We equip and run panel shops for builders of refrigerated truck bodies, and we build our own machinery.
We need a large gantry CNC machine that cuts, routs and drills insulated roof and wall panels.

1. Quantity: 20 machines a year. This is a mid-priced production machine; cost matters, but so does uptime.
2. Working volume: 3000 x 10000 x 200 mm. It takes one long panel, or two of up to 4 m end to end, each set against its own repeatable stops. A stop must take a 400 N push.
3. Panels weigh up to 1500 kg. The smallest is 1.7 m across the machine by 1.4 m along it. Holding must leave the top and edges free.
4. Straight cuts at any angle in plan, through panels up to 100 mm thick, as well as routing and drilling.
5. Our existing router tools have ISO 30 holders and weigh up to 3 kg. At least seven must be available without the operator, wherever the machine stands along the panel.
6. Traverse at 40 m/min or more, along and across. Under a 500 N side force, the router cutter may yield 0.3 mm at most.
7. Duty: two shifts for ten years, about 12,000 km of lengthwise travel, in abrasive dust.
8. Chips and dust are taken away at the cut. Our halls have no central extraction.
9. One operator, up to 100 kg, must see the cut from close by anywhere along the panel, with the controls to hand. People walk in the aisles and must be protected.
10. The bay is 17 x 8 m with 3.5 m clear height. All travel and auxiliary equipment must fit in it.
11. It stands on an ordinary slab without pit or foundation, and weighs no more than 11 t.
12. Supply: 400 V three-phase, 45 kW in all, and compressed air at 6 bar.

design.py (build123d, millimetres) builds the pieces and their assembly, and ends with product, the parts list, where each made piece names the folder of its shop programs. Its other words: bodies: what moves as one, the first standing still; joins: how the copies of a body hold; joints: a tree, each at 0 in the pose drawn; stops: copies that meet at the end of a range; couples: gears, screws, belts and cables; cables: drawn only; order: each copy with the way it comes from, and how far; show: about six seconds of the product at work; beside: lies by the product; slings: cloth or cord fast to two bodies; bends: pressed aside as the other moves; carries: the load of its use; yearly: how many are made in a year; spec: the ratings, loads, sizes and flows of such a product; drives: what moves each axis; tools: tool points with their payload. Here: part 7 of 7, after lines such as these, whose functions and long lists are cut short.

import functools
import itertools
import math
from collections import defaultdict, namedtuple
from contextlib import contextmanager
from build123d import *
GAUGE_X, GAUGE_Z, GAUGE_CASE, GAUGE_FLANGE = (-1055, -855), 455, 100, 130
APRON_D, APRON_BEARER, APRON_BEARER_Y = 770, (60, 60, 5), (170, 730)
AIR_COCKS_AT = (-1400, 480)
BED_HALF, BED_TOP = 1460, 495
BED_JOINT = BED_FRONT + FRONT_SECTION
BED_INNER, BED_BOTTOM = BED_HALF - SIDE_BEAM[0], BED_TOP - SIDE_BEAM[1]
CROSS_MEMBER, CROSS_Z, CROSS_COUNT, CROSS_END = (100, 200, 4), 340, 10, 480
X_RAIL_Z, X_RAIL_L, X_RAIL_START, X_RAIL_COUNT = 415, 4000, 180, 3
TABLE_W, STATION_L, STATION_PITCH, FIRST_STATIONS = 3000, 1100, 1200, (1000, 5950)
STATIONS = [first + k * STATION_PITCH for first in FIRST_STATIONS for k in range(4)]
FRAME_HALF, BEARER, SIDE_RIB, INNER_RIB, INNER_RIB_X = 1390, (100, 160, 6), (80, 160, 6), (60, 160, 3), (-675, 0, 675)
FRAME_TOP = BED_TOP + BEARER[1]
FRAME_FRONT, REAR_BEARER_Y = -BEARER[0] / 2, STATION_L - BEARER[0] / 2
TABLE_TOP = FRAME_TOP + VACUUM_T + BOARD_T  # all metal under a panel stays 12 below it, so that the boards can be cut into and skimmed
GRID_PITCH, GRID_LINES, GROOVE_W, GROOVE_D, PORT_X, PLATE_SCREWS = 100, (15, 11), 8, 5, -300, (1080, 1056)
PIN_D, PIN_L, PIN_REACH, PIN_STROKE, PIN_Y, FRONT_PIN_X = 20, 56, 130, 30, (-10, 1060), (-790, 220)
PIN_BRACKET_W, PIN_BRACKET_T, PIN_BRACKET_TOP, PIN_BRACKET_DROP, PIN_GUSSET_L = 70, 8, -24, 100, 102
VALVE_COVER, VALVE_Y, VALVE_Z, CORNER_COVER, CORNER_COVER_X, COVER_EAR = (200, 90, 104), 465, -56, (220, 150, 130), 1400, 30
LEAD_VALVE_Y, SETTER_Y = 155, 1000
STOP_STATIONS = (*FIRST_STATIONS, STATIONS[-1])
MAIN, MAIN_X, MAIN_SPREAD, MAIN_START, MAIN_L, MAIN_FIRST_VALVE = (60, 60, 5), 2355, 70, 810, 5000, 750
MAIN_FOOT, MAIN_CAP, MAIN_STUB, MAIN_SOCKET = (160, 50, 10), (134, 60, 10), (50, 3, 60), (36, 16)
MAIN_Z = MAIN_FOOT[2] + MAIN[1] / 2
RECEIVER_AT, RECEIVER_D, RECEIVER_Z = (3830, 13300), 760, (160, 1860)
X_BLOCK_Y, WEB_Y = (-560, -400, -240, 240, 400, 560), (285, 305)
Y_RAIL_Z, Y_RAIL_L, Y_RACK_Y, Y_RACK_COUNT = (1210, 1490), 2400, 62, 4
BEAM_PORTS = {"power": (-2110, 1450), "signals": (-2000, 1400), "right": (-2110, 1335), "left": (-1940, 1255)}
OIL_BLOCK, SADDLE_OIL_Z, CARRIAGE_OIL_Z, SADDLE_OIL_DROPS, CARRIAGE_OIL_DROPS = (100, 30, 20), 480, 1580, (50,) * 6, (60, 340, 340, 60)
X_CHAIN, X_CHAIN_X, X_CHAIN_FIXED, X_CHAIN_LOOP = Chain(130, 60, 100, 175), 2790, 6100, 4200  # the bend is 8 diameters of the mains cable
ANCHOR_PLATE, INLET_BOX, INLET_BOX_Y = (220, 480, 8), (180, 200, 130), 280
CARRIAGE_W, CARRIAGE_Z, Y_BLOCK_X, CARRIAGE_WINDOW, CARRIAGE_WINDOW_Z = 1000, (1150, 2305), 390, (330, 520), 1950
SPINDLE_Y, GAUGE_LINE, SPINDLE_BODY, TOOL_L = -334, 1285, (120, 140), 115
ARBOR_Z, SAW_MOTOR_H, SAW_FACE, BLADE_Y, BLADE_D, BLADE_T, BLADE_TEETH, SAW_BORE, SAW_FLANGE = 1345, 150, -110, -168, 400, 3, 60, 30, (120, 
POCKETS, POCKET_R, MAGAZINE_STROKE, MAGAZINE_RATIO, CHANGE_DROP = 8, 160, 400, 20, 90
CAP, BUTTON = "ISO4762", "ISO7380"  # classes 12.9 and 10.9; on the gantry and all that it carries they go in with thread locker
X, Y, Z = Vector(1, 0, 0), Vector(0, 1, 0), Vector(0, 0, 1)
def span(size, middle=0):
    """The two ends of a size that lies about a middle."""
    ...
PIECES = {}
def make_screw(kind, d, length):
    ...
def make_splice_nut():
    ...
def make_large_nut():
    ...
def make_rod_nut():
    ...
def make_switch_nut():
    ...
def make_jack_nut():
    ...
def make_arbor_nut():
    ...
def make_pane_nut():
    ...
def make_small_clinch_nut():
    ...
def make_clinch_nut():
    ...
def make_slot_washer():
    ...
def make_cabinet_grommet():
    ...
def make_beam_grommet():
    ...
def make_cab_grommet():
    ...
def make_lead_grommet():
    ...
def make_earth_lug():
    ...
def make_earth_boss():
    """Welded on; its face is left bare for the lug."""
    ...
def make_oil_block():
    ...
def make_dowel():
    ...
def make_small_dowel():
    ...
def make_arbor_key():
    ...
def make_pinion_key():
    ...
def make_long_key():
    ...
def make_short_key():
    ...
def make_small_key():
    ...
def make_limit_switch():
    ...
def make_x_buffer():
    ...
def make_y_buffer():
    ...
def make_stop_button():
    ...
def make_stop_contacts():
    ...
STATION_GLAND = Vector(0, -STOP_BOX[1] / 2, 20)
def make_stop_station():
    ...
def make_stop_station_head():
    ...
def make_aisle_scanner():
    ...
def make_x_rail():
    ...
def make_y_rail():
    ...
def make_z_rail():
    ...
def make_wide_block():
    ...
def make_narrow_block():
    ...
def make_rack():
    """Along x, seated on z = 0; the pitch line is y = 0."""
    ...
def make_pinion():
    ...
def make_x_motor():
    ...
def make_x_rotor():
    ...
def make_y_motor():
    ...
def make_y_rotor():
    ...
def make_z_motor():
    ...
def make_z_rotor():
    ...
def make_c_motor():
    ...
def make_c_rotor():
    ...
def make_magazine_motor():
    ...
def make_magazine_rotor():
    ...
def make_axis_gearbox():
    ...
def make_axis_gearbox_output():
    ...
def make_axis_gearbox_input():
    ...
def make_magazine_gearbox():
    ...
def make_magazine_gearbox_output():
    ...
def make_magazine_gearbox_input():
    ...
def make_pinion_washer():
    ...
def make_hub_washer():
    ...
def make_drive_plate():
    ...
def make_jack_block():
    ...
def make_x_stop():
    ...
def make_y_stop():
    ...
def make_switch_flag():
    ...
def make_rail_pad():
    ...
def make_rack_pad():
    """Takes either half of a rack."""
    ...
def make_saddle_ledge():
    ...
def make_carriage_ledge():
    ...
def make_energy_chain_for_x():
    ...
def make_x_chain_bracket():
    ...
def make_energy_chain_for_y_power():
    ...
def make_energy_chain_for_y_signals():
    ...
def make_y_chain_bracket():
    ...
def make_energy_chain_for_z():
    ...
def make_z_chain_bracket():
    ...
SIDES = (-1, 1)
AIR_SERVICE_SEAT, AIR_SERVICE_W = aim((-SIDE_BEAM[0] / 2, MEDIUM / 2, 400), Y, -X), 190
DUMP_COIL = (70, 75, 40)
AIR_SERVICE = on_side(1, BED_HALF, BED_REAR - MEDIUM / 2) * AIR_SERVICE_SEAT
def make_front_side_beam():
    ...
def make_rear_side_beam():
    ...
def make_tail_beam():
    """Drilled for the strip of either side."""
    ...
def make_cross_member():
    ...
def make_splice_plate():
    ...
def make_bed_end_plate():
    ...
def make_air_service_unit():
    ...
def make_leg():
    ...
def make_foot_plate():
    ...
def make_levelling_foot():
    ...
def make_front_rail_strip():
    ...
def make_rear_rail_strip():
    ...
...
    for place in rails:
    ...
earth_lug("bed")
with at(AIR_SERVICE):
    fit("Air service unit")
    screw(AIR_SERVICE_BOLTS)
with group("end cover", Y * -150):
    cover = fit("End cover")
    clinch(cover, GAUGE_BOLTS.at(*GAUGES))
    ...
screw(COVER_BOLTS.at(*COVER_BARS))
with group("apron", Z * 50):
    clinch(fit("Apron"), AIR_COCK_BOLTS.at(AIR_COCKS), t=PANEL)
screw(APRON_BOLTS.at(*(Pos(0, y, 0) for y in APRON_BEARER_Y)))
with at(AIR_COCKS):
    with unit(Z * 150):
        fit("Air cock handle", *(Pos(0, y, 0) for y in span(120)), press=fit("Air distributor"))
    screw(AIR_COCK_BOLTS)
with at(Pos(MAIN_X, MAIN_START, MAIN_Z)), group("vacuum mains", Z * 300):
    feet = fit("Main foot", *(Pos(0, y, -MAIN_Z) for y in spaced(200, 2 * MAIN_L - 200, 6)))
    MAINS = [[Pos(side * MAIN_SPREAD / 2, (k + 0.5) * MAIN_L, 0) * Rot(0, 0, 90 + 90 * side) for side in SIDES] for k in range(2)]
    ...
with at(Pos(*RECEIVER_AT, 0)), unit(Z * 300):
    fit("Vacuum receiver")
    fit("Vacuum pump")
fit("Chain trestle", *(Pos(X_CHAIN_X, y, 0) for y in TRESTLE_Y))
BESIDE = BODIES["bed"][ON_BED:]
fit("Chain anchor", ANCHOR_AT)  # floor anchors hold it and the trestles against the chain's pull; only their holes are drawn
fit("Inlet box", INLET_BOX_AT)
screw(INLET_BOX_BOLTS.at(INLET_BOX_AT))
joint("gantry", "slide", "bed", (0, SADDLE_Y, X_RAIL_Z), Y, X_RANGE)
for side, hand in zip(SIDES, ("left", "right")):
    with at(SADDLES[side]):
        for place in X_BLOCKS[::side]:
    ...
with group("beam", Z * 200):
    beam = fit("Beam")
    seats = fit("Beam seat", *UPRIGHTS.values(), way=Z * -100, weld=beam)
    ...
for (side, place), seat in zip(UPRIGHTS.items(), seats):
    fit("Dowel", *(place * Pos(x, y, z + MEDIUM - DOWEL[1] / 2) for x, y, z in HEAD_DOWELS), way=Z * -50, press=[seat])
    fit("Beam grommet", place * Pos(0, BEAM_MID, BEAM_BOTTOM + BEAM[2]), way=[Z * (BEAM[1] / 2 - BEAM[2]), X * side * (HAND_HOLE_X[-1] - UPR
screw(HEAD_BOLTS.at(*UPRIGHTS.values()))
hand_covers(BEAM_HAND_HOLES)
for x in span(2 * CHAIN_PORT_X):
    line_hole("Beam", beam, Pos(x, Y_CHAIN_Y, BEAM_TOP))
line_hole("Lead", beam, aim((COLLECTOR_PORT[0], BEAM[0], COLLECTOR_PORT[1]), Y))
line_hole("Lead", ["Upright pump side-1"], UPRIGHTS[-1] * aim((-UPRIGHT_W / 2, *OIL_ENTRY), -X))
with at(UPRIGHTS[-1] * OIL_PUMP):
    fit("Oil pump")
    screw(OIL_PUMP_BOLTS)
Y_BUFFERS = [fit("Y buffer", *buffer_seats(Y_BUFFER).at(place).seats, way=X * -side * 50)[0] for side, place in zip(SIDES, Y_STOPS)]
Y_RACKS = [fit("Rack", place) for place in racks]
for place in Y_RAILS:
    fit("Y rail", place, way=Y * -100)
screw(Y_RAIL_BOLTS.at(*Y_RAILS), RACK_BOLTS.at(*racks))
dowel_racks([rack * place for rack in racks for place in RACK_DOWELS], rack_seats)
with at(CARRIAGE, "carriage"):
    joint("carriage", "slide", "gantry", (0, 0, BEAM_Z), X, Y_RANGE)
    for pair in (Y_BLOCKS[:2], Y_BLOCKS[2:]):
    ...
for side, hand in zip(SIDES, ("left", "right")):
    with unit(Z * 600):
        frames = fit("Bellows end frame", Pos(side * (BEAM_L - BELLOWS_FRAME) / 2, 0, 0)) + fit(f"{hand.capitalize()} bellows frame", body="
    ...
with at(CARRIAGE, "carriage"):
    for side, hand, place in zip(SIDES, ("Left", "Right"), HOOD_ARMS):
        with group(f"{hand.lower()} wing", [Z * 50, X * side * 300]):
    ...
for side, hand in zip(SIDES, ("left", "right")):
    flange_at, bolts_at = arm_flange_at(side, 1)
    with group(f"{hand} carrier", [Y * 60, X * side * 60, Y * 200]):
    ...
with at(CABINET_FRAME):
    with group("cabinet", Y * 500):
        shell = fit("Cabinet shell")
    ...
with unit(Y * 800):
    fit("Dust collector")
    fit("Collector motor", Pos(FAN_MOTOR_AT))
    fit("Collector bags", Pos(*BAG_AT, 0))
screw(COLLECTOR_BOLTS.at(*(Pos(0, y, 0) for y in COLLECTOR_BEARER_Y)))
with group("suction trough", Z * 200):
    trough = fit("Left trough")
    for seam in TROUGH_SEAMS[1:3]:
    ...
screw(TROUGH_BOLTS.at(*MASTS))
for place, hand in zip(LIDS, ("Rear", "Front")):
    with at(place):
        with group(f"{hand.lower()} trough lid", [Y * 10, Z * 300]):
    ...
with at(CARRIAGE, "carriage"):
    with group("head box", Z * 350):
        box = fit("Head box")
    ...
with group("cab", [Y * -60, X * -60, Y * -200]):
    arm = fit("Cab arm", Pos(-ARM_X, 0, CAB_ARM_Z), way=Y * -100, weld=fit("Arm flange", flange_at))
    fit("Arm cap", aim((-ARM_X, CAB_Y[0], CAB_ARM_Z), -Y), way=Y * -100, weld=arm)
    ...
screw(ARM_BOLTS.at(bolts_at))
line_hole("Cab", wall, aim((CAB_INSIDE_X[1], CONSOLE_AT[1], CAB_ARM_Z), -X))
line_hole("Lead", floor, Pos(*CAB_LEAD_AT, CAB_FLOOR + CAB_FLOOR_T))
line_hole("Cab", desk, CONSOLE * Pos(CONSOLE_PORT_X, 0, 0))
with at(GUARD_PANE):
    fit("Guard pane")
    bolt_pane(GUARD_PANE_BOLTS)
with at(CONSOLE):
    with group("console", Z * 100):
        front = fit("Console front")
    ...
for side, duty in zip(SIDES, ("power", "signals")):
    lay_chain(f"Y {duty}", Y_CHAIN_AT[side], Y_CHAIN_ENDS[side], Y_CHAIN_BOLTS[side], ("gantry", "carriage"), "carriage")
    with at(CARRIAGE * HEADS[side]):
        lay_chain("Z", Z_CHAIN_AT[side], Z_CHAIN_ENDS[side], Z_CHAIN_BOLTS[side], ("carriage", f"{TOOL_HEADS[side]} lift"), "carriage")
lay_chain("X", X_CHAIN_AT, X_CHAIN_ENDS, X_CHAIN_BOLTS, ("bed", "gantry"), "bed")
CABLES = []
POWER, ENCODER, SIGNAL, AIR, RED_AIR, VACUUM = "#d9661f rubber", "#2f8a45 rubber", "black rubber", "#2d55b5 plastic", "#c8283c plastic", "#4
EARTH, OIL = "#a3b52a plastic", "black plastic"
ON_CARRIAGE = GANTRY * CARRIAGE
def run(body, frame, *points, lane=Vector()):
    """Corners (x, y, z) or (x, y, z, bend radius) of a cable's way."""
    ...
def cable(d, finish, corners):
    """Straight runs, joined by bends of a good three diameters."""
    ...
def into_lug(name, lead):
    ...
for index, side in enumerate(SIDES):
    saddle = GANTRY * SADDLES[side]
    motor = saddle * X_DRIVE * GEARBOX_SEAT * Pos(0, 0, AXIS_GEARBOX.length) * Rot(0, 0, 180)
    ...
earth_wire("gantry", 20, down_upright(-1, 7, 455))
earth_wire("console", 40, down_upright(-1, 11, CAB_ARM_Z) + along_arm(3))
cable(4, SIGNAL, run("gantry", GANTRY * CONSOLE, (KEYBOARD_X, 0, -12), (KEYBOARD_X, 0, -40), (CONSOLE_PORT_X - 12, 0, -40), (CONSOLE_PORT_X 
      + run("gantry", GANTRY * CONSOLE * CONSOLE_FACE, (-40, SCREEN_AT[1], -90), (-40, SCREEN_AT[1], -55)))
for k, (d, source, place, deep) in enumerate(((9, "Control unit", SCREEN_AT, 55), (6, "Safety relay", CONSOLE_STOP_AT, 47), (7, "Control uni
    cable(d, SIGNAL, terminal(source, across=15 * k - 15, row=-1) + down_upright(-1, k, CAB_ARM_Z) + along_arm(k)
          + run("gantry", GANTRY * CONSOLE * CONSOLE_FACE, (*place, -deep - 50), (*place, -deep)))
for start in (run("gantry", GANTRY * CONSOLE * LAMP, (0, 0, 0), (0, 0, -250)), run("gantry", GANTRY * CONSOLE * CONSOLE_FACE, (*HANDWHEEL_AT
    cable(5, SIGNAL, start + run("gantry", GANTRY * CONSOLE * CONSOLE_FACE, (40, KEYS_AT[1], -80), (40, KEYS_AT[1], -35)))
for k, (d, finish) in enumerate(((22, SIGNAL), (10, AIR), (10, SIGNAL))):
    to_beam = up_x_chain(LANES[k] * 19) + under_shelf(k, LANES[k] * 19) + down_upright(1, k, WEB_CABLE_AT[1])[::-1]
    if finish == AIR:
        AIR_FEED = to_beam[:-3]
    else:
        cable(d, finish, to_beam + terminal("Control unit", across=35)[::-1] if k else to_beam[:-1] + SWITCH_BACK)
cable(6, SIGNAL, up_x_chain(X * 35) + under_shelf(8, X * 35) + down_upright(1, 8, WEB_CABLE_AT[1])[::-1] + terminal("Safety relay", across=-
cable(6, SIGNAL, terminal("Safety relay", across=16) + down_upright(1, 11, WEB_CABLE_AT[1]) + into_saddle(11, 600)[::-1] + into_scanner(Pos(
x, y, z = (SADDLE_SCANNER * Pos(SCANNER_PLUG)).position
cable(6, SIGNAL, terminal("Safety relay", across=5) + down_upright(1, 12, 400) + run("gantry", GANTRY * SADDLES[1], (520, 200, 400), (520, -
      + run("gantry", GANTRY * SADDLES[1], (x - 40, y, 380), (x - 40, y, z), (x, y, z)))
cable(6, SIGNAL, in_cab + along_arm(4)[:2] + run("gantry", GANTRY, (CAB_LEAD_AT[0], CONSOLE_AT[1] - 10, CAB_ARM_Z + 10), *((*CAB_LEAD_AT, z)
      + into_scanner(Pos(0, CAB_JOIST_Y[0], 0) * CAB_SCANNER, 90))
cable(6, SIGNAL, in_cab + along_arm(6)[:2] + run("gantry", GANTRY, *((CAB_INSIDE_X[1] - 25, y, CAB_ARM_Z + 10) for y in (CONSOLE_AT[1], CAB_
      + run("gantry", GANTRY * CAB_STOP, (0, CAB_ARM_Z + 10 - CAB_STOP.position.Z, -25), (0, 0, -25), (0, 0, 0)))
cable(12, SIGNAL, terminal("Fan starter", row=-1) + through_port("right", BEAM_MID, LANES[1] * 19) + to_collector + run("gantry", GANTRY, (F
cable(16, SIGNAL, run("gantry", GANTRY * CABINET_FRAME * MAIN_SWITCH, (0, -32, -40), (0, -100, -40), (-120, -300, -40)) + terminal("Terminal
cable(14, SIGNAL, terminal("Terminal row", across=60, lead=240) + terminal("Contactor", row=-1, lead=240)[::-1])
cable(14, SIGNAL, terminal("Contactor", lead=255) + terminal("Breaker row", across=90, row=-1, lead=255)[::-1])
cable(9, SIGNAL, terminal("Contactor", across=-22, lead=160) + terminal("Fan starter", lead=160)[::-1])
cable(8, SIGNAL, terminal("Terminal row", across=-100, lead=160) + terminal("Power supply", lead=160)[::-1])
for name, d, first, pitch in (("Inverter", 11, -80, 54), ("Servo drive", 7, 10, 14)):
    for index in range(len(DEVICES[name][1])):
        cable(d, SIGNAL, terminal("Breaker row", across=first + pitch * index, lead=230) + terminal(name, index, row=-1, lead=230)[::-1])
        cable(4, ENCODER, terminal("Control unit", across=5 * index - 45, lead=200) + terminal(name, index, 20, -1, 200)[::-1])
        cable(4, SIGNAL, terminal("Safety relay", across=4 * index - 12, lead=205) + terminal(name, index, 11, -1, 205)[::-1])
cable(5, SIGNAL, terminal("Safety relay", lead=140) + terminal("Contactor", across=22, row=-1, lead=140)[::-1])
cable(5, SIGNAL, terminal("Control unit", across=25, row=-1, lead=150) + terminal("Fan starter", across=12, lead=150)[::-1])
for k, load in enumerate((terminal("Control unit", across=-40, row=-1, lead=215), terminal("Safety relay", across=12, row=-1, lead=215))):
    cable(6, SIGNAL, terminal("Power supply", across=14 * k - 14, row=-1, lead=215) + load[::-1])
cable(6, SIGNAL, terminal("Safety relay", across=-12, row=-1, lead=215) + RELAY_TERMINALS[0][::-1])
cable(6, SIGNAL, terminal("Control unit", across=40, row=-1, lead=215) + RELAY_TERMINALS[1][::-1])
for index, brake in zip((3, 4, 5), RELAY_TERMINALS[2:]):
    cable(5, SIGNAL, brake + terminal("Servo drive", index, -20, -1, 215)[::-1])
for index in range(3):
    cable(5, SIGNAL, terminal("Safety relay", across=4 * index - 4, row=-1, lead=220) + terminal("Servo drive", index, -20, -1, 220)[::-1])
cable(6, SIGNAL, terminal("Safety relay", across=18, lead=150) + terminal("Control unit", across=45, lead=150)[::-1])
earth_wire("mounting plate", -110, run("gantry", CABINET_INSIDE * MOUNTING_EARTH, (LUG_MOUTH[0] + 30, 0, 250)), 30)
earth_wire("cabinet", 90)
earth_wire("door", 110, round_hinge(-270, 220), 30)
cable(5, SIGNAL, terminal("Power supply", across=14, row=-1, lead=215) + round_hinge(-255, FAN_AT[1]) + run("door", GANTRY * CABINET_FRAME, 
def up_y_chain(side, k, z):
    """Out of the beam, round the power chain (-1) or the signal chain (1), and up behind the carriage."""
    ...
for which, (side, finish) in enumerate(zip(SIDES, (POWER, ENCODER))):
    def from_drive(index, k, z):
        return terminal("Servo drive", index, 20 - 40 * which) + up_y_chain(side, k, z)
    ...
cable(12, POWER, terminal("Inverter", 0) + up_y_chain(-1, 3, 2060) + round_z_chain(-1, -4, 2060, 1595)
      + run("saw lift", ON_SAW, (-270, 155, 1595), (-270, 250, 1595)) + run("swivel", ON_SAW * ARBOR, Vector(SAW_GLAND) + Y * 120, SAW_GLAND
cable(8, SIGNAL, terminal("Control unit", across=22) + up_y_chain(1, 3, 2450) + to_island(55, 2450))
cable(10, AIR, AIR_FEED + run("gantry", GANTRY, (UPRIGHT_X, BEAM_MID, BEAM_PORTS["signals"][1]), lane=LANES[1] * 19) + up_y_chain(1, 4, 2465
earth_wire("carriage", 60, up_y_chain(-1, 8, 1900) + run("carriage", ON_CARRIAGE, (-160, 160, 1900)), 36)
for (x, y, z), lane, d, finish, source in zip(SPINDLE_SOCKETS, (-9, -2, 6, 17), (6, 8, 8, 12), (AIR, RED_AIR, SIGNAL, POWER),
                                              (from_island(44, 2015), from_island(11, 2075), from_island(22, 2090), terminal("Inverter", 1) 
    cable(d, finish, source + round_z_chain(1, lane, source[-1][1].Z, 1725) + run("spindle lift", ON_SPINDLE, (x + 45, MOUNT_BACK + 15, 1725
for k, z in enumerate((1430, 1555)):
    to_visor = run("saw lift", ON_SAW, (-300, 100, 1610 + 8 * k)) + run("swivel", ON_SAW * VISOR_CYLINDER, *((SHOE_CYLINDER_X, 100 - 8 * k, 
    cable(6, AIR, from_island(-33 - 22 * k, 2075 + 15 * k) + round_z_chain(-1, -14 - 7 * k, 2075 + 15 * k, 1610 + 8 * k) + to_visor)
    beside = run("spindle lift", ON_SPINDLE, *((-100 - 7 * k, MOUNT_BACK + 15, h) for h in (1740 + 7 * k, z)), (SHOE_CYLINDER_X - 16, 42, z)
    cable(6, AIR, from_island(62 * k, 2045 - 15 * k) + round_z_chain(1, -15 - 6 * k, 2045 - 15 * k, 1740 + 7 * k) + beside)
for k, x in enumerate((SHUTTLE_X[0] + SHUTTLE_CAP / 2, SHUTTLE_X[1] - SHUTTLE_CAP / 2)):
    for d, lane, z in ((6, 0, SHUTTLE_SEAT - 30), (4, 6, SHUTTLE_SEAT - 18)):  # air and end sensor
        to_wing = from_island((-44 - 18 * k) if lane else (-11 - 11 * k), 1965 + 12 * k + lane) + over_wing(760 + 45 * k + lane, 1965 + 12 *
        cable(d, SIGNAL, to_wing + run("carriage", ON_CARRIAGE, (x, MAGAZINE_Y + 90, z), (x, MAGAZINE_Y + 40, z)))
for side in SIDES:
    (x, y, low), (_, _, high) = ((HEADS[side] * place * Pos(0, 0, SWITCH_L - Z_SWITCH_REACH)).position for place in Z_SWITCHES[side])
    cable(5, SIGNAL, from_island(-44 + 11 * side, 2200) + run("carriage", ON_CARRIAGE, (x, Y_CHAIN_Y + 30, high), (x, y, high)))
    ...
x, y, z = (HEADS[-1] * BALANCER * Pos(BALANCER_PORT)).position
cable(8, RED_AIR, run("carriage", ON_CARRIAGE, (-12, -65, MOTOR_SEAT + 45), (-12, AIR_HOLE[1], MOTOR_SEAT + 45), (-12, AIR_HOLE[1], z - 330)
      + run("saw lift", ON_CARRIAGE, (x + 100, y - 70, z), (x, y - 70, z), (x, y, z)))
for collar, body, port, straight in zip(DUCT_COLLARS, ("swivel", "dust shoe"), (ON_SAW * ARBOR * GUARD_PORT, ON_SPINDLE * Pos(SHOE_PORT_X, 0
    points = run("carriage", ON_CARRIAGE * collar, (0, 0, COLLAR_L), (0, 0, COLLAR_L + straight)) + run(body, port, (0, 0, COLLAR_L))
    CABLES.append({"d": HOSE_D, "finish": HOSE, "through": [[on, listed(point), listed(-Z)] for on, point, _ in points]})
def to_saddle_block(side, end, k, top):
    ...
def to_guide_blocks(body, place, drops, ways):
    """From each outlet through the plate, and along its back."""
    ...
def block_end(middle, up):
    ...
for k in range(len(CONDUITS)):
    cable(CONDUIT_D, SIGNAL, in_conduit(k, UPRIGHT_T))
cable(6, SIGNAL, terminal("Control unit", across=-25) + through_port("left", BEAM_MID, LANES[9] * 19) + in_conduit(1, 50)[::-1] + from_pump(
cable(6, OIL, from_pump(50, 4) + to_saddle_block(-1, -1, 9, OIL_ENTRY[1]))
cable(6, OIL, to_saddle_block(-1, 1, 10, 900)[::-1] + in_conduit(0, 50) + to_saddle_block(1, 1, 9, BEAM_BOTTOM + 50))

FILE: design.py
cable(6, OIL, to_saddle_block(1, -1, 10, BEAM_PORTS["signals"][1] + 15)[::-1] + up_y_chain(1, 7, 1900)[2:]
      + run("carriage", ON_CARRIAGE * CARRIAGE_OIL_BLOCK, (130, 1900 - CARRIAGE_OIL_Z, 10), (130, -5, 10), (OIL_BLOCK[0] / 2, -5, 10)))
near, *far = (block_end(y, X_RAIL_Z - SADDLE_OIL_Z) for y in X_BLOCK_Y[3:])
far = [[(y, -116 - 7 * k) for y in (160 - 20 * k, way[0][0])] + way for k, way in enumerate(far)]
for saddle in SADDLES.values():
    to_guide_blocks("gantry", GANTRY * saddle * SADDLE_OIL_BLOCK, SADDLE_OIL_DROPS, (near, *far, *far[::-1], near))
lower, upper = (block_end(Y_BLOCK_X, z - CARRIAGE_OIL_Z) for z in Y_RAIL_Z)
to_guide_blocks("carriage", ON_CARRIAGE * CARRIAGE_OIL_BLOCK, CARRIAGE_OIL_DROPS, (upper, lower, lower, upper))

# ---------------------------------------------------------------- vacuum and air under the table

for k, y in enumerate(STATIONS):
    for side in SIDES:
        x, port_y, outlet = side * (TABLE_W / 4 + PORT_X), y + STATION_L / 2, ZONE_OUTLETS[k // 4 * 8 + k % 4 + 4 * (side < 0)]
        lane_y = port_y + (40 * (side < 0) if k < 4 else -20 - 40 * (side < 0))
        on_floor = [(x, port_y, 15), (x + 400, lane_y, 15), (BED_HALF + 160, lane_y, 15), (1950, outlet[1], 15)]
        cable(30, VACUUM, run("bed", HERE, (x, port_y, FRAME_TOP - 45), *on_floor, (2150, *outlet[1:]), outlet))

for x, gauge_x, port in zip(span(MAIN_SPREAD, MAIN_X), GAUGE_X, RECEIVER_PORTS):
    rear, front, port = MAIN_START + 2 * MAIN_L + MAIN_CAP[2] + MAIN_STUB[2], MAIN_START - MAIN_CAP[2] - 18, Vector(*RECEIVER_AT) + Vector(port)
    aside = (RECEIVER_AT[0] + RECEIVER_D / 2 + x - MAIN_X, port.Y - 250)
    cable(50, "#9aa39c plastic", run("bed", HERE, (x, rear, MAIN_Z), (x, rear + 600, MAIN_Z, 600), (*aside, MAIN_Z, 300), (*aside, port.Z - 300, 300), port - Y * 250, port))
    cable(8, "#cfc7b4 plastic", run("bed", HERE, (x, front, MAIN_Z), (x, front - 120, MAIN_Z, 80), (x - 400, front - 130, 4, 200),
                                    (gauge_x, front - 130, 4), (gauge_x, front - 130, GAUGE_Z), (gauge_x, 55, GAUGE_Z)))

HARNESS_X, HARNESS_Z, UNDER_BED, VALVE_BOTTOM = -FRAME_HALF - 11, BED_TOP + 25, CROSS_Z - CROSS_MEMBER[1] / 2 - 7, FRAME_TOP + VALVE_Z - 17.5
VALVES_Y = sorted([y + LEAD_VALVE_Y for y in FIRST_STATIONS] + [y + VALVE_Y for y in STATIONS])


def to_valve(y, lane):
    return run("bed", HERE, (HARNESS_X, y, HARNESS_Z + lane), (HARNESS_X, y, VALVE_BOTTOM))


def from_inlet_box(y):
    """Over the vacuum mains, along the floor, under the side beam and on under the cross members."""
    way = [(X_CHAIN_X - INLET_BOX[0] / 2, 90), (MAIN_X - 150, 90), (2000, 6), (BED_HALF + 140, 6), (BED_HALF + 20, BED_BOTTOM - 10), (BED_INNER - 20, BED_BOTTOM - 10), (BED_INNER - 120, UNDER_BED)]
    return run("bed", HERE, *((x, X_CHAIN_FIXED + INLET_BOX_Y + y, z) for x, z in way))


cable(7, EARTH, from_inlet_box(40)[:4] + into_lug("bed", 45))
for lane, (d, finish) in zip((0, 10), ((8, AIR), (6, SIGNAL))):
    y, gap_y = X_CHAIN_FIXED + INLET_BOX_Y + lane, APRON_D + 100 + lane
    under_bed = from_inlet_box(lane) + run("bed", HERE, (lane - 1100, y, UNDER_BED), (lane - 1100, gap_y, UNDER_BED), (lane - 1100, gap_y, HARNESS_Z + lane))
    distributor = [run("bed", AIR_COCKS, (x, APRON_D + 30 - AIR_COCKS_AT[1], 15), (x, 115, 15)) for x in (12, -12)]
    first = run("bed", HERE, (HARNESS_X, gap_y, HARNESS_Z + lane)) + to_valve(VALVES_Y[0] - lane, lane)
    for corners in (under_bed + distributor[0], distributor[1][::-1] + first) if finish == AIR else (under_bed + first,):
        cable(d, finish, corners)
    for y, following in zip(VALVES_Y, VALVES_Y[1:]):
        cable(d, finish, to_valve(y + 20 + lane, lane)[::-1] + to_valve(following - lane, lane))

for y, (k, (finish, below)) in itertools.product(STATIONS, enumerate(((AIR, 96), (RED_AIR, 50)))):  # blue raises the pins, red lowers them
    pin_x, z, lane = -FRAME_HALF - PIN_REACH, FRAME_TOP - below, 16 + 6 * k
    to_pin = run("bed", Pos(0, y + PIN_Y[1], 0), (HARNESS_X, -160, HARNESS_Z + lane), (HARNESS_X - 20, -115, z), (pin_x, -70, z), (pin_x, -23.5, z))
    cable(6, finish, to_valve(y + VALVE_Y + 45 + 10 * k, lane)[::-1] + to_pin)
    if y in FIRST_STATIONS:
        to_pin = run("bed", Pos(0, y + PIN_Y[0], 0), (HARNESS_X, 75, HARNESS_Z + lane - 4), (HARNESS_X - 35, 15, HARNESS_Z + lane + 4), (pin_x + 60, 15, z), (pin_x + 23.5, 15, z))
        cable(6, finish, to_valve(y + LEAD_VALVE_Y + 10 - 28 * k, lane)[::-1] + to_pin)
        front_y = y + FRAME_FRONT - PIN_REACH
        cable(6, finish, run("bed", HERE, (pin_x, y + PIN_Y[0] - 23.5, z), (pin_x, front_y, z, 100), (FRONT_PIN_X[0] - 23.5, front_y, z)))
        cable(6, finish, run("bed", HERE, (FRONT_PIN_X[0] + 23.5, front_y, z), (-100, front_y, z - 35, 500), (FRONT_PIN_X[1] - 23.5, front_y, z)))


# ---------------------------------------------------------------- stop stations and tool setter


def from_inlet_to_ribs(side, lane):
    """Up through the gap between the bed's two rows of stations."""
    gap_y, x = BED_JOINT - 50 + lane, side * (BED_INNER - 160)
    return from_inlet_box(lane - 30) + run("bed", HERE, (x, X_CHAIN_FIXED + INLET_BOX_Y + lane - 30, UNDER_BED), (x, gap_y, UNDER_BED), (x, gap_y, BED_TOP + 12), (side * (FRAME_HALF + STATION_GLAND.Z), gap_y, BED_TOP + 12))


def to_station(side, y, along):
    x, y, z = (Pos(0, y, FRAME_TOP) * BED_STOPS[side] * Pos(STATION_GLAND)).position
    return run("bed", HERE, (x, y + along, BED_TOP + 12), (x, y + along, z))


first, middle, last = STOP_STATIONS
for side in SIDES:
    cable(6, SIGNAL, from_inlet_to_ribs(side, 4 * side) + to_station(side, first, 0))
    cable(6, SIGNAL, from_inlet_to_ribs(side, 12 * side) + to_station(side, middle, -12))
    cable(6, SIGNAL, to_station(side, middle, 12)[::-1] + to_station(side, last, 0))
x, y, z = (Pos(0, last, FRAME_TOP) * SETTER_BRACKET * Pos(PIN_REACH, -23.5, PIN_BRACKET_TOP + 6)).position
cable(5, SIGNAL, from_inlet_to_ribs(1, -20)[:-1] + run("bed", HERE, *((FRAME_HALF + 8, v, BED_TOP + 12) for v in (BED_JOINT - 70, y - 40)), (FRAME_HALF + 8, y - 40, z), (x, y - 40, z), (x, y, z)))

# ---------------------------------------------------------------- mains and air from the hall

cable(24, SIGNAL, run("bed", INLET_BOX_AT, (INLET_BOX[0] / 2, 0, 60), (220, 0, 60), (380, 0, 12 - ANCHOR_PLATE[2]), (1200, 0, 12 - ANCHOR_PLATE[2])))
z = sum(STARTER_BOX[1]) / 2
cable(14, SIGNAL, run("bed", Pos(*RECEIVER_AT) * Pos(PUMP_X, 0), (0, STARTER_BOX[0][1], z), (0, 450, z), (0, 450, 7), (0, 1000, 7)))
x, y, z = (AIR_SERVICE * Pos(0, 0, 40)).position
cable(12, AIR, run("bed", Pos(x, y), (AIR_SERVICE_W / 2, 0, z), (140, 0, z), (140, 0, 6), (140, 1000, 6)))
cable(12, AIR, run("bed", Pos(x, 0), (-AIR_SERVICE_W / 2, y, z), (-320, y, z), (-320, y, UNDER_BED), (-320, X_CHAIN_FIXED + INLET_BOX_Y + 21, UNDER_BED)) + from_inlet_box(21)[::-1])
cable(5, SIGNAL, run("bed", AIR_SERVICE, DUMP_COIL, Vector(DUMP_COIL) + Y * 35)
      + run("bed", Pos(x, 0), (-335, y, z + DUMP_COIL[1] + 35), (-335, y, UNDER_BED), (-335, X_CHAIN_FIXED + INLET_BOX_Y - 9, UNDER_BED)) + from_inlet_box(-9)[::-1])


def copies(name, part):
    return [place * part for place in PLACES[name]]


if __name__ == "__main__":
    assembly = Compound(children=[
        *copies("Pleated bellows left", make_pleated_bellows_left()),  # Pleated bellows left
        *copies("Pleated bellows right", make_pleated_bellows_right()),  # Pleated bellows right
        *copies("Energy chain for Y power", make_energy_chain_for_y_power()),  # Energy chain for Y power
        *copies("Energy chain for Z", make_energy_chain_for_z()),  # Energy chain for Z
        *copies("Energy chain for Y signals", make_energy_chain_for_y_signals()),  # Energy chain for Y signals
        *copies("Energy chain for X", make_energy_chain_for_x()),  # Energy chain for X
        *copies("Front side beam", make_front_side_beam()),  # Front side beam
        *copies("Cross member", make_cross_member()),  # Cross member
        *copies("Splice plate", make_splice_plate()),  # Splice plate
        *copies("Bed end plate", make_bed_end_plate()),  # Bed end plate
        *copies("Leg", make_leg()),  # Leg
        *copies("Foot plate", make_foot_plate()),  # Foot plate
        *copies("Rail pad", make_rail_pad()),  # Rail pad
        *copies("Rack pad", make_rack_pad()),  # Rack pad
        *copies("X stop", make_x_stop()),  # X stop
        *copies("Switch flag", make_switch_flag()),  # Switch flag
        *copies("Apron bearer", make_apron_bearer()),  # Apron bearer
        *copies("Lead bearer", make_lead_bearer()),  # Lead bearer
        *copies("Rear bearer", make_rear_bearer()),  # Rear bearer
        *copies("Lead rib", make_lead_rib()),  # Lead rib
        *copies("Right lead rib", make_right_lead_rib()),  # Right lead rib
        *copies("Inner rib", make_inner_rib()),  # Inner rib
        *copies("Front bearer", make_front_bearer()),  # Front bearer
        *copies("Left rib", make_left_rib()),  # Left rib
        *copies("Right rib", make_right_rib()),  # Right rib
        *copies("Levelling foot", make_levelling_foot()),  # Levelling foot
        *copies("Large nut", make_large_nut()),  # Large nut
        *copies("Pin bracket", make_pin_bracket()),  # Pin bracket
        *copies("Pin gusset", make_pin_gusset()),  # Pin gusset
        *copies("Pin cylinder", make_pin_cylinder()),  # Pin cylinder
        *copies("Pin piston", make_pin_piston()),  # Pin piston
        *copies("Locating pin", make_locating_pin()),  # Locating pin
        *copies("Pin guide", make_pin_guide()),  # Pin guide
        *copies("Air valve", make_air_valve()),  # Air valve
        *copies("Valve cover", make_valve_cover()),  # Valve cover
        *copies("Support post", make_support_post()),  # Support post
        *copies("Support pad", make_support_pad()),  # Support pad
        *copies("Corner plate", make_corner_plate()),  # Corner plate
        *copies("Corner cover", make_corner_cover()),  # Corner cover
        *copies("Stop station", make_stop_station()),  # Stop station
        *copies("Stop station head", make_stop_station_head()),  # Stop station head
        *copies("T slot strip", make_t_slot_strip()),  # T slot strip
        *copies("Vacuum plate", make_vacuum_plate()),  # Vacuum plate
        *copies("Hose tail", make_hose_tail()),  # Hose tail
        *copies("Board peg", make_board_peg()),  # Board peg
        *copies("Wide board", make_wide_board()),  # Wide board
        *copies("Narrow board", make_narrow_board()),  # Narrow board
        *copies("Rear side beam", make_rear_side_beam()),  # Rear side beam
        *copies("Tail beam", make_tail_beam()),  # Tail beam
        *copies("Earth boss", make_earth_boss()),  # Earth boss
        *copies("Last left rib", make_last_left_rib()),  # Last left rib
        *copies("Last right rib", make_last_right_rib()),  # Last right rib
        *copies("Tool setter", make_tool_setter()),  # Tool setter
        *copies("Dowel", make_dowel()),  # Dowel
        *copies("Splice nut", make_splice_nut()),  # Splice nut
        *copies("X buffer", make_x_buffer()),  # X buffer
        *copies("X rail", make_x_rail()),  # X rail
        *copies("Rack", make_rack()),  # Rack
        *copies("Small dowel", make_small_dowel()),  # Small dowel
        *copies("Front rail strip", make_front_rail_strip()),  # Front rail strip
        *copies("Rear rail strip", make_rear_rail_strip()),  # Rear rail strip
        *copies("Tail rail strip", make_tail_rail_strip()),  # Tail rail strip
        *copies("Earth lug", make_earth_lug()),  # Earth lug
        *copies("Air service unit", make_air_service_unit()),  # Air service unit
        *copies("End cover", make_end_cover()),  # End cover
        *copies("Small clinch nut", make_small_clinch_nut()),  # Small clinch nut
        *copies("Cover sill", make_cover_sill()),  # Cover sill
        *copies("Cover bar", make_cover_bar()),  # Cover bar
        *copies("Gauge case", make_gauge_case()),  # Gauge case
        *copies("Gauge dial", make_gauge_dial()),  # Gauge dial
        *copies("Gauge hand", make_gauge_hand()),  # Gauge hand
        *copies("Apron", make_apron()),  # Apron
        *copies("Clinch nut", make_clinch_nut()),  # Clinch nut
        *copies("Air distributor", make_air_distributor()),  # Air distributor
        *copies("Air cock handle", make_air_cock_handle()),  # Air cock handle
        *copies("Main foot", make_main_foot()),  # Main foot
        *copies("Vacuum main", make_vacuum_main()),  # Vacuum main
        *copies("Main front cap", make_main_front_cap()),  # Main front cap
        *copies("Main rear cap", make_main_rear_cap()),  # Main rear cap
        *copies("Main stub", make_main_stub()),  # Main stub
        *copies("Gauge connector", make_gauge_connector()),  # Gauge connector
        *copies("Main socket", make_main_socket()),  # Main socket
        *copies("Zone valve", make_zone_valve()),  # Zone valve
        *copies("Zone valve handle", make_zone_valve_handle()),  # Zone valve handle

        *copies("Vacuum receiver", make_vacuum_receiver()),  # Vacuum receiver
        *copies("Vacuum pump", make_vacuum_pump()),  # Vacuum pump
        *copies("Chain trestle", make_chain_trestle()),  # Chain trestle
        *copies("Chain anchor", make_chain_anchor()),  # Chain anchor
        *copies("Inlet box", make_inlet_box()),  # Inlet box
        *copies("Wide block", make_wide_block()),  # Wide block
        *copies("Saddle plate", make_saddle_plate()),  # Saddle plate
        *copies("Saddle web", make_saddle_web()),  # Saddle web
        *copies("Saddle deck", make_saddle_deck()),  # Saddle deck
        *copies("Saddle ledge", make_saddle_ledge()),  # Saddle ledge
        *copies("Jack block", make_jack_block()),  # Jack block
        *copies("Buffer striker", make_buffer_striker()),  # Buffer striker
        *copies("Oil block", make_oil_block()),  # Oil block
        *copies("Beam grommet", make_beam_grommet()),  # Beam grommet
        *copies("Limit switch", make_limit_switch()),  # Limit switch
        *copies("Switch nut", make_switch_nut()),  # Switch nut
        *copies("Drive plate", make_drive_plate()),  # Drive plate
        *copies("Axis gearbox", make_axis_gearbox()),  # Axis gearbox
        *copies("Axis gearbox input", make_axis_gearbox_input()),  # Axis gearbox input
        *copies("Axis gearbox output", make_axis_gearbox_output()),  # Axis gearbox output
        *copies("Pinion key", make_pinion_key()),  # Pinion key
        *copies("X motor", make_x_motor()),  # X motor
        *copies("X rotor", make_x_rotor()),  # X rotor
        *copies("Long key", make_long_key()),  # Long key
        *copies("Pinion", make_pinion()),  # Pinion
        *copies("Pinion washer", make_pinion_washer()),  # Pinion washer
        *copies("Slot washer", make_slot_washer()),  # Slot washer
        *copies("Jack nut", make_jack_nut()),  # Jack nut
        *copies("Drive cover", make_drive_cover()),  # Drive cover
        *copies("Stop contacts", make_stop_contacts()),  # Stop contacts
        *copies("Stop button", make_stop_button()),  # Stop button
        *copies("Upright foot", make_upright_foot()),  # Upright foot
        *copies("Upright pump side", make_upright_pump_side()),  # Upright pump side
        *copies("Upright conduit side", make_upright_conduit_side()),  # Upright conduit side
        *copies("Upright front", make_upright_front()),  # Upright front
        *copies("Upright back", make_upright_back()),  # Upright back
        *copies("Upright head", make_upright_head()),  # Upright head
        *copies("Hand cover", make_hand_cover()),  # Hand cover
        *copies("Aisle scanner", make_aisle_scanner()),  # Aisle scanner
        *copies("Upright side", make_upright_side()),  # Upright side
        *copies("Beam", make_beam()),  # Beam
        *copies("Beam seat", make_beam_seat()),  # Beam seat
        *copies("Y stop", make_y_stop()),  # Y stop
        *copies("Cable sleeve", make_cable_sleeve()),  # Cable sleeve
        *copies("Beam end", make_beam_end()),  # Beam end
        *copies("Mast", make_mast()),  # Mast
        *copies("Mast arm", make_mast_arm()),  # Mast arm
        *copies("Lead grommet", make_lead_grommet()),  # Lead grommet
        *copies("Oil pump", make_oil_pump()),  # Oil pump
        *copies("Y buffer", make_y_buffer()),  # Y buffer
        *copies("Y rail", make_y_rail()),  # Y rail
        *copies("Carriage plate", make_carriage_plate()),  # Carriage plate
        *copies("Drive shelf", make_drive_shelf()),  # Drive shelf
        *copies("Carriage ledge", make_carriage_ledge()),  # Carriage ledge
        *copies("Carriage rib", make_carriage_rib()),  # Carriage rib
        *copies("Chain ledge", make_chain_ledge()),  # Chain ledge
        *copies("Carriage dog", make_carriage_dog()),  # Carriage dog
        *copies("Y motor", make_y_motor()),  # Y motor
        *copies("Y rotor", make_y_rotor()),  # Y rotor
        *copies("Motor deck", make_motor_deck()),  # Motor deck
        *copies("Valve island", make_valve_island()),  # Valve island
        *copies("Rail riser", make_rail_riser()),  # Rail riser
        *copies("Z rail", make_z_rail()),  # Z rail
        *copies("Narrow block", make_narrow_block()),  # Narrow block
        *copies("Ball screw", make_ball_screw()),  # Ball screw
        *copies("Ball nut", make_ball_nut()),  # Ball nut
        *copies("Nut bracket", make_nut_bracket()),  # Nut bracket
        *copies("Z buffer", make_z_buffer()),  # Z buffer
        *copies("Floating inner ring", make_floating_inner_ring()),  # Floating inner ring
        *copies("Floating outer ring", make_floating_outer_ring()),  # Floating outer ring
        *copies("Floating housing", make_floating_housing()),  # Floating housing
        *copies("Thrust housing", make_thrust_housing()),  # Thrust housing
        *copies("Thrust inner ring", make_thrust_inner_ring()),  # Thrust inner ring
        *copies("Thrust outer ring", make_thrust_outer_ring()),  # Thrust outer ring
        *copies("Bearing nut", make_bearing_nut()),  # Bearing nut
        *copies("Bearing cap", make_bearing_cap()),  # Bearing cap
        *copies("Coupling screw hub", make_coupling_screw_hub()),  # Coupling screw hub
        *copies("Coupling spider", make_coupling_spider()),  # Coupling spider
        *copies("Coupling motor hub", make_coupling_motor_hub()),  # Coupling motor hub
        *copies("Z motor", make_z_motor()),  # Z motor
        *copies("Z rotor", make_z_rotor()),  # Z rotor
        *copies("Short key", make_short_key()),  # Short key
        *copies("Saw slide", make_saw_slide()),  # Saw slide
        *copies("Saw shelf", make_saw_shelf()),  # Saw shelf
        *copies("Saw cheek", make_saw_cheek()),  # Saw cheek
        *copies("Saw slide rib", make_saw_slide_rib()),  # Saw slide rib
        *copies("Spindle slide", make_spindle_slide()),  # Spindle slide
        *copies("Spindle slide rib", make_spindle_slide_rib()),  # Spindle slide rib
        *copies("Balance cylinder", make_balance_cylinder()),  # Balance cylinder
        *copies("Balance piston", make_balance_piston()),  # Balance piston
        *copies("Rod nut", make_rod_nut()),  # Rod nut
        *copies("Spindle cheek", make_spindle_cheek()),  # Spindle cheek
        *copies("Spindle motor", make_spindle_motor()),  # Spindle motor
        *copies("Spindle shaft", make_spindle_shaft()),  # Spindle shaft
        *copies("Spindle mount", make_spindle_mount()),  # Spindle mount
        *copies("Tool holder", make_tool_holder()),  # Tool holder
        *copies("Shoe cylinder", make_shoe_cylinder()),  # Shoe cylinder
        *copies("Shoe pistons", make_shoe_pistons()),  # Shoe pistons
        *copies("Spindle cover", make_spindle_cover()),  # Spindle cover
        *copies("Dust shoe", make_dust_shoe()),  # Dust shoe
        *copies("Hose collar", make_hose_collar()),  # Hose collar
        *copies("Hose cuff", make_hose_cuff()),  # Hose cuff
        *copies("Shoe brush", make_shoe_brush()),  # Shoe brush
        *copies("Reducer housing", make_reducer_housing()),  # Reducer housing
        *copies("Reducer input", make_reducer_input()),  # Reducer input
        *copies("Reducer output", make_reducer_output()),  # Reducer output
        *copies("Input adapter", make_input_adapter()),  # Input adapter
        *copies("Motor bell", make_motor_bell()),  # Motor bell
        *copies("C motor", make_c_motor()),  # C motor
        *copies("C rotor", make_c_rotor()),  # C rotor
        *copies("Hard stop", make_hard_stop()),  # Hard stop
        *copies("Swivel cover", make_swivel_cover()),  # Swivel cover
        *copies("Yoke foot", make_yoke_foot()),  # Yoke foot
        *copies("Yoke web", make_yoke_web()),  # Yoke web
        *copies("Yoke flange", make_yoke_flange()),  # Yoke flange
        *copies("Saw motor", make_saw_motor()),  # Saw motor
        *copies("Saw arbor", make_saw_arbor()),  # Saw arbor
        *copies("Guard back", make_guard_back()),  # Guard back
        *copies("Guard post", make_guard_post()),  # Guard post
        *copies("Guard rim", make_guard_rim()),  # Guard rim
        *copies("Arbor key", make_arbor_key()),  # Arbor key
        *copies("Saw flange", make_saw_flange()),  # Saw flange
        *copies("Saw blade", make_saw_blade()),  # Saw blade
        *copies("Arbor nut", make_arbor_nut()),  # Arbor nut
        *copies("Guard lid", make_guard_lid()),  # Guard lid
        *copies("Visor", make_visor()),  # Visor
        *copies("Visor front", make_visor_front()),  # Visor front
        *copies("Visor lug", make_visor_lug()),  # Visor lug
        *copies("Visor trim", make_visor_trim()),  # Visor trim
        *copies("Bellows end frame", make_bellows_end_frame()),  # Bellows end frame
        *copies("Left bellows frame", make_left_bellows_frame()),  # Left bellows frame
        *copies("Right bellows frame", make_right_bellows_frame()),  # Right bellows frame
        *copies("Wing flange", make_wing_flange()),  # Wing flange
        *copies("Left wing", make_left_wing()),  # Left wing
        *copies("Hood arm", make_hood_arm()),  # Hood arm
        *copies("Right wing", make_right_wing()),  # Right wing
        *copies("Shuttle arm", make_shuttle_arm()),  # Shuttle arm
        *copies("Shuttle plate", make_shuttle_plate()),  # Shuttle plate
        *copies("Shuttle cylinder", make_shuttle_cylinder()),  # Shuttle cylinder
        *copies("Shuttle slider", make_shuttle_slider()),  # Shuttle slider
        *copies("Magazine hanger", make_magazine_hanger()),  # Magazine hanger
        *copies("Hanger web", make_hanger_web()),  # Hanger web
        *copies("Magazine gearbox", make_magazine_gearbox()),  # Magazine gearbox
        *copies("Magazine gearbox input", make_magazine_gearbox_input()),  # Magazine gearbox input
        *copies("Magazine gearbox output", make_magazine_gearbox_output()),  # Magazine gearbox output
        *copies("Magazine motor", make_magazine_motor()),  # Magazine motor
        *copies("Magazine rotor", make_magazine_rotor()),  # Magazine rotor
        *copies("Small key", make_small_key()),  # Small key
        *copies("Magazine lid", make_magazine_lid()),  # Magazine lid
        *copies("Magazine cover", make_magazine_cover()),  # Magazine cover
        *copies("Magazine disc", make_magazine_disc()),  # Magazine disc
        *copies("Magazine hub", make_magazine_hub()),  # Magazine hub
        *copies("Tool fork", make_tool_fork()),  # Tool fork
        *copies("Hub washer", make_hub_washer()),  # Hub washer
        *copies("Hood", make_hood()),  # Hood
        *copies("Hood pane", make_hood_pane()),  # Hood pane
        *copies("Pane nut", make_pane_nut()),  # Pane nut
        *copies("Hood handle", make_hood_handle()),  # Hood handle
        *copies("Arm flange", make_arm_flange()),  # Arm flange
        *copies("Carrier arm", make_carrier_arm()),  # Carrier arm
        *copies("Arm cap", make_arm_cap()),  # Arm cap
        *copies("Cabinet bearer", make_cabinet_bearer()),  # Cabinet bearer
        *copies("Bearer end bar", make_bearer_end_bar()),  # Bearer end bar
        *copies("Towing bearer", make_towing_bearer()),  # Towing bearer
        *copies("Towing plate", make_towing_plate()),  # Towing plate
        *copies("Collector bearer", make_collector_bearer()),  # Collector bearer
        *copies("Cabinet shell", make_cabinet_shell()),  # Cabinet shell
        *copies("Cabinet floor", make_cabinet_floor()),  # Cabinet floor
        *copies("Mounting bar", make_mounting_bar()),  # Mounting bar
        *copies("Cabinet rim", make_cabinet_rim()),  # Cabinet rim
        *copies("Cabinet roof", make_cabinet_roof()),  # Cabinet roof
        *copies("Door seal", make_door_seal()),  # Door seal
        *copies("Cabinet grommet", make_cabinet_grommet()),  # Cabinet grommet
        *copies("Mounting plate", make_mounting_plate()),  # Mounting plate
        *copies("Servo drive", make_servo_drive()),  # Servo drive
        *copies("Inverter", make_inverter()),  # Inverter
        *copies("Control unit", make_control_unit()),  # Control unit
        *copies("Contactor", make_contactor()),  # Contactor
        *copies("Safety relay", make_safety_relay()),  # Safety relay
        *copies("Power supply", make_power_supply()),  # Power supply
        *copies("Terminal row", make_terminal_row()),  # Terminal row
        *copies("Breaker row", make_breaker_row()),  # Breaker row
        *copies("Fan starter", make_fan_starter()),  # Fan starter
        *copies("Board standoff", make_board_standoff()),  # Board standoff
        *copies("Relay board", make_relay_board()),  # Relay board
        *copies("Main switch", make_main_switch()),  # Main switch
        *copies("Main switch knob", make_main_switch_knob()),  # Main switch knob
        *copies("Outlet filter", make_outlet_filter()),  # Outlet filter
        *copies("Cabinet side cover", make_cabinet_side_cover()),  # Cabinet side cover
        *copies("Cabinet door", make_cabinet_door()),  # Cabinet door
        *copies("Door stile", make_door_stile()),  # Door stile
        *copies("Filter fan", make_filter_fan()),  # Filter fan
        *copies("Lock case", make_lock_case()),  # Lock case
        *copies("Lock insert", make_lock_insert()),  # Lock insert
        *copies("Lock tongue", make_lock_tongue()),  # Lock tongue
        *copies("Hinge door leaf", make_hinge_door_leaf()),  # Hinge door leaf
        *copies("Hinge frame leaf", make_hinge_frame_leaf()),  # Hinge frame leaf
        *copies("Dust collector", make_dust_collector()),  # Dust collector
        *copies("Collector motor", make_collector_motor()),  # Collector motor
        *copies("Collector bags", make_collector_bags()),  # Collector bags
        *copies("Left trough", make_left_trough()),  # Left trough
        *copies("Middle trough", make_middle_trough()),  # Middle trough
        *copies("Right trough", make_right_trough()),  # Right trough
        *copies("Trough edging", make_trough_edging()),  # Trough edging
        *copies("Downpipe", make_downpipe()),  # Downpipe
        *copies("Trough low end", make_trough_low_end()),  # Trough low end
        *copies("Trough high end", make_trough_high_end()),  # Trough high end
        *copies("Trough lid", make_trough_lid()),  # Trough lid
        *copies("Rear trough lip", make_rear_trough_lip()),  # Rear trough lip
        *copies("Lip strip", make_lip_strip()),  # Lip strip
        *copies("Front trough lip", make_front_trough_lip()),  # Front trough lip
        *copies("Head box", make_head_box()),  # Head box
        *copies("Head box bar", make_head_box_bar()),  # Head box bar
        *copies("Runner arm", make_runner_arm()),  # Runner arm
        *copies("Head box front", make_head_box_front()),  # Head box front
        *copies("Head box back", make_head_box_back()),  # Head box back
        *copies("Duct post", make_duct_post()),  # Duct post
        *copies("Duct floor", make_duct_floor()),  # Duct floor
        *copies("Duct shell", make_duct_shell()),  # Duct shell
        *copies("Main collar", make_main_collar()),  # Main collar
        *copies("Slot grommet", make_slot_grommet()),  # Slot grommet
        *copies("Main hose", make_main_hose()),  # Main hose
        *copies("Hose clip", make_hose_clip()),  # Hose clip
        *copies("Runner shell", make_runner_shell()),  # Runner shell
        *copies("Runner floor", make_runner_floor()),  # Runner floor
        *copies("Nozzle half", make_nozzle_half()),  # Nozzle half
        *copies("Head box hatch", make_head_box_hatch()),  # Head box hatch
        *copies("Cab arm", make_cab_arm()),  # Cab arm
        *copies("Cab hanger", make_cab_hanger()),  # Cab hanger
        *copies("Cab front joist", make_cab_front_joist()),  # Cab front joist
        *copies("Cab joist", make_cab_joist()),  # Cab joist
        *copies("Cab sill", make_cab_sill()),  # Cab sill
        *copies("Cab floor", make_cab_floor()),  # Cab floor
        *copies("Cab side wall", make_cab_side_wall()),  # Cab side wall
        *copies("Cab front wall", make_cab_front_wall()),  # Cab front wall
        *copies("Cab rear wall", make_cab_rear_wall()),  # Cab rear wall
        *copies("Cab rail", make_cab_rail()),  # Cab rail
        *copies("Cab brace", make_cab_brace()),  # Cab brace
        *copies("Cab knob", make_cab_knob()),  # Cab knob
        *copies("Desk leg", make_desk_leg()),  # Desk leg
        *copies("Desk", make_desk()),  # Desk
        *copies("Cab grommet", make_cab_grommet()),  # Cab grommet
        *copies("Guard pane", make_guard_pane()),  # Guard pane
        *copies("Console front", make_console_front()),  # Console front
        *copies("Console body", make_console_body()),  # Console body
        *copies("Console base", make_console_base()),  # Console base
        *copies("Screen case", make_screen_case()),  # Screen case
        *copies("Screen glass", make_screen_glass()),  # Screen glass
        *copies("Key panel", make_key_panel()),  # Key panel
        *copies("Handwheel base", make_handwheel_base()),  # Handwheel base
        *copies("Handwheel dial", make_handwheel_dial()),  # Handwheel dial
        *copies("Lamp pole", make_lamp_pole()),  # Lamp pole
        *copies("Lamp lens", make_lamp_lens()),  # Lamp lens
        *copies("Keyboard", make_keyboard()),  # Keyboard
        *copies("Y chain bracket", make_y_chain_bracket()),  # Y chain bracket
        *copies("Z chain bracket", make_z_chain_bracket()),  # Z chain bracket
        *copies("X chain bracket", make_x_chain_bracket()),  # X chain bracket
        *copies("Button screw M4x8", make_screw(BUTTON, 4, 8)),  # Button screw M4x8
        *copies("Button screw M4x10", make_screw(BUTTON, 4, 10)),  # Button screw M4x10
        *copies("Button screw M5x8", make_screw(BUTTON, 5, 8)),  # Button screw M5x8
        *copies("Button screw M5x10", make_screw(BUTTON, 5, 10)),  # Button screw M5x10
        *copies("Button screw M5x12", make_screw(BUTTON, 5, 12)),  # Button screw M5x12
        *copies("Button screw M5x16", make_screw(BUTTON, 5, 16)),  # Button screw M5x16
        *copies("Button screw M6x10", make_screw(BUTTON, 6, 10)),  # Button screw M6x10
        *copies("Button screw M6x12", make_screw(BUTTON, 6, 12)),  # Button screw M6x12
        *copies("Button screw M6x16", make_screw(BUTTON, 6, 16)),  # Button screw M6x16
        *copies("Button screw M8x12", make_screw(BUTTON, 8, 12)),  # Button screw M8x12
        *copies("Button screw M8x16", make_screw(BUTTON, 8, 16)),  # Button screw M8x16
        *copies("Button screw M10x20", make_screw(BUTTON, 10, 20)),  # Button screw M10x20
        *copies("Cap screw M3x6", make_screw(CAP, 3, 6)),  # Cap screw M3x6
        *copies("Cap screw M4x12", make_screw(CAP, 4, 12)),  # Cap screw M4x12
        *copies("Cap screw M4x20", make_screw(CAP, 4, 20)),  # Cap screw M4x20
        *copies("Cap screw M4x30", make_screw(CAP, 4, 30)),  # Cap screw M4x30
        *copies("Cap screw M5x8", make_screw(CAP, 5, 8)),  # Cap screw M5x8
        *copies("Cap screw M5x20", make_screw(CAP, 5, 20)),  # Cap screw M5x20
        *copies("Cap screw M5x25", make_screw(CAP, 5, 25)),  # Cap screw M5x25
        *copies("Cap screw M5x30", make_screw(CAP, 5, 30)),  # Cap screw M5x30
        *copies("Cap screw M5x35", make_screw(CAP, 5, 35)),  # Cap screw M5x35
        *copies("Cap screw M5x45", make_screw(CAP, 5, 45)),  # Cap screw M5x45
        *copies("Cap screw M6x10", make_screw(CAP, 6, 10)),  # Cap screw M6x10
        *copies("Cap screw M6x16", make_screw(CAP, 6, 16)),  # Cap screw M6x16
        *copies("Cap screw M6x20", make_screw(CAP, 6, 20)),  # Cap screw M6x20
        *copies("Cap screw M6x25", make_screw(CAP, 6, 25)),  # Cap screw M6x25
        *copies("Cap screw M6x30", make_screw(CAP, 6, 30)),  # Cap screw M6x30
        *copies("Cap screw M6x60", make_screw(CAP, 6, 60)),  # Cap screw M6x60
        *copies("Cap screw M6x110", make_screw(CAP, 6, 110)),  # Cap screw M6x110
        *copies("Cap screw M8x16", make_screw(CAP, 8, 16)),  # Cap screw M8x16
        *copies("Cap screw M8x20", make_screw(CAP, 8, 20)),  # Cap screw M8x20
        *copies("Cap screw M8x25", make_screw(CAP, 8, 25)),  # Cap screw M8x25
        *copies("Cap screw M8x30", make_screw(CAP, 8, 30)),  # Cap screw M8x30
        *copies("Cap screw M8x35", make_screw(CAP, 8, 35)),  # Cap screw M8x35
        *copies("Cap screw M8x40", make_screw(CAP, 8, 40)),  # Cap screw M8x40
        *copies("Cap screw M8x55", make_screw(CAP, 8, 55)),  # Cap screw M8x55
        *copies("Cap screw M8x70", make_screw(CAP, 8, 70)),  # Cap screw M8x70
        *copies("Cap screw M10x25", make_screw(CAP, 10, 25)),  # Cap screw M10x25
        *copies("Cap screw M10x30", make_screw(CAP, 10, 30)),  # Cap screw M10x30
        *copies("Cap screw M10x35", make_screw(CAP, 10, 35)),  # Cap screw M10x35
        *copies("Cap screw M10x40", make_screw(CAP, 10, 40)),  # Cap screw M10x40
        *copies("Cap screw M10x180", make_screw(CAP, 10, 180)),  # Cap screw M10x180
        *copies("Cap screw M16x35", make_screw(CAP, 16, 35)),  # Cap screw M16x35
        *copies("Cap screw M16x40", make_screw(CAP, 16, 40)),  # Cap screw M16x40
        *copies("Cap screw M16x60", make_screw(CAP, 16, 60)),  # Cap screw M16x60
    ])

product = {
    "name": "Gantry CNC panel machining centre",
    "yearly": 20,
    "pieces": PIECES,

    "bodies": dict(BODIES),
    "joins": JOINS,
    "joints": JOINTS,
    "stops": STOPS,
    "couples": COUPLES,
    "drives": DRIVES,
    "tools": TOOLS,
    "slings": SLINGS,
    "bends": [[f"{hand} trough lip-1", f"Nozzle half-{k}"] for k, hand in enumerate(("Rear", "Front"), 1)],
    "beside": BESIDE,
    # Rails: 400 V three-phase with earth, 63 A, from the inlet box through the X chain to the main switch and the main breaker.
    #   The contactor passes it to the breaker row: C16 for each of two groups of servo drives (6 A, 18 A peak), C25 for each inverter;
    #   and to the fan starter, which feeds the dust collector (11 A) through the beam. The vacuum pump has its own starter, fed from the hall.
    #   24 V 20 A from the power supply feeds the control unit, safety relay, scanners, console, oil pump and cabinet fan.
    #   24 V 6 A, switched by the safety relay, feeds the brakes, the dump valve and, through the control unit, all valve coils.
    # Earth: a wire and a lug each for bed, gantry, carriage, cabinet, mounting plate, door and console; the motors' is in their leads.
    # Servo drives 1 and 2: X motors, down the uprights. 3: Y motor. 4 and 5: Z motors. 6: swivel motor. 7: magazine motor.
    #   Each has a power lead and an encoder lead; beyond the beam, power takes the left Y chain and encoders the right one.
    # Inverters 1 and 2: saw and spindle, by the left Y chain and their Z chains; thermistors and the spindle's fan share these leads.
    # Brakes of both Z motors and the swivel: 24 V from the safety relay, a relay each on the relay board, the drive's plug, the power lead.
    # Brakes of both X motors and the Y motor: 24 V from the safety relay's delayed contact, the drive's plug, the power lead.
    # X limit switches and oil pump: control unit. Y and Z switches, cylinder and clamp sensors: valve island, on the field bus.
    # Pin valves and the tool setter: control unit, by the X chain, the inlet box and the harness along the bed.
    # Safety relay inputs: stop buttons on both saddles, the console and the cab's corner; six stop stations along the bed, by the inlet box
    #   and the X chain; three scanners, which watch both aisles 1 m ahead of and behind all that rides on the gantry.
    # A stop at once tells the control unit to brake all axes, cuts the valve coils, and vents all air at the dump valve (X chain, inlet box).
    #   After 0.5 s it removes the servos' torque and drops the six brakes; when saw and spindle are braked it opens the contactor. Vacuum stays on.
    # Air, 6 bar: hall, service unit, inlet box; from there to the pin valves, and through the X and Y chains to the valve island.
    "cables": CABLES,
    "order": ORDER,
    "carries": [{"on": BOARDS, "newtons": 15000}, {"on": ["Cab floor-1"], "newtons": 1000}],
    "show": [
        {"move": {"gantry": -2600, "carriage": -1300, "swivel": 90, "blade": 720, "magazine": 90, **dict.fromkeys(PINS, PIN_STROKE)}, "seconds": 1.6},
        {"move": {"saw lift": TABLE_TOP - ARBOR_Z + BLADE_D / 2, "visor": 30, "blade": 1440, **dict.fromkeys(PINS, 0)}, "seconds": 0.8},
        {"move": {"gantry": -4400, "blade": 3600}, "seconds": 1.3, "steady": True},
        {"move": {"saw lift": 0, "visor": 0, "spindle lift": TABLE_TOP - GAUGE_LINE + TOOL_L, "dust shoe": -100, "spindle": 1440}, "seconds": 0.8},
        {"move": {"carriage": 300, "gantry": -3600, "swivel": 0, "spindle": 5760}, "seconds": 1.4, "steady": True},
        {"move": {"spindle lift": -CHANGE_DROP, "dust shoe": 0, "magazine": 0}, "seconds": 0.6},
        {"move": {"shuttle": -MAGAZINE_STROKE, "gantry": -2600}, "seconds": 0.7},
    ],
    "spec": {
        "grams": 9_000_000,
        "volts": 400,
        "watts": 45000,
        "loads": [{"on": TOOLS[0]["on"], "newtons": 500, "way": [0, 1, 0], "at": TOOLS[0]["at"]}, {"on": "Locating pin-1", "newtons": 400, "way": [-1, 0, 0]}],
    },
}
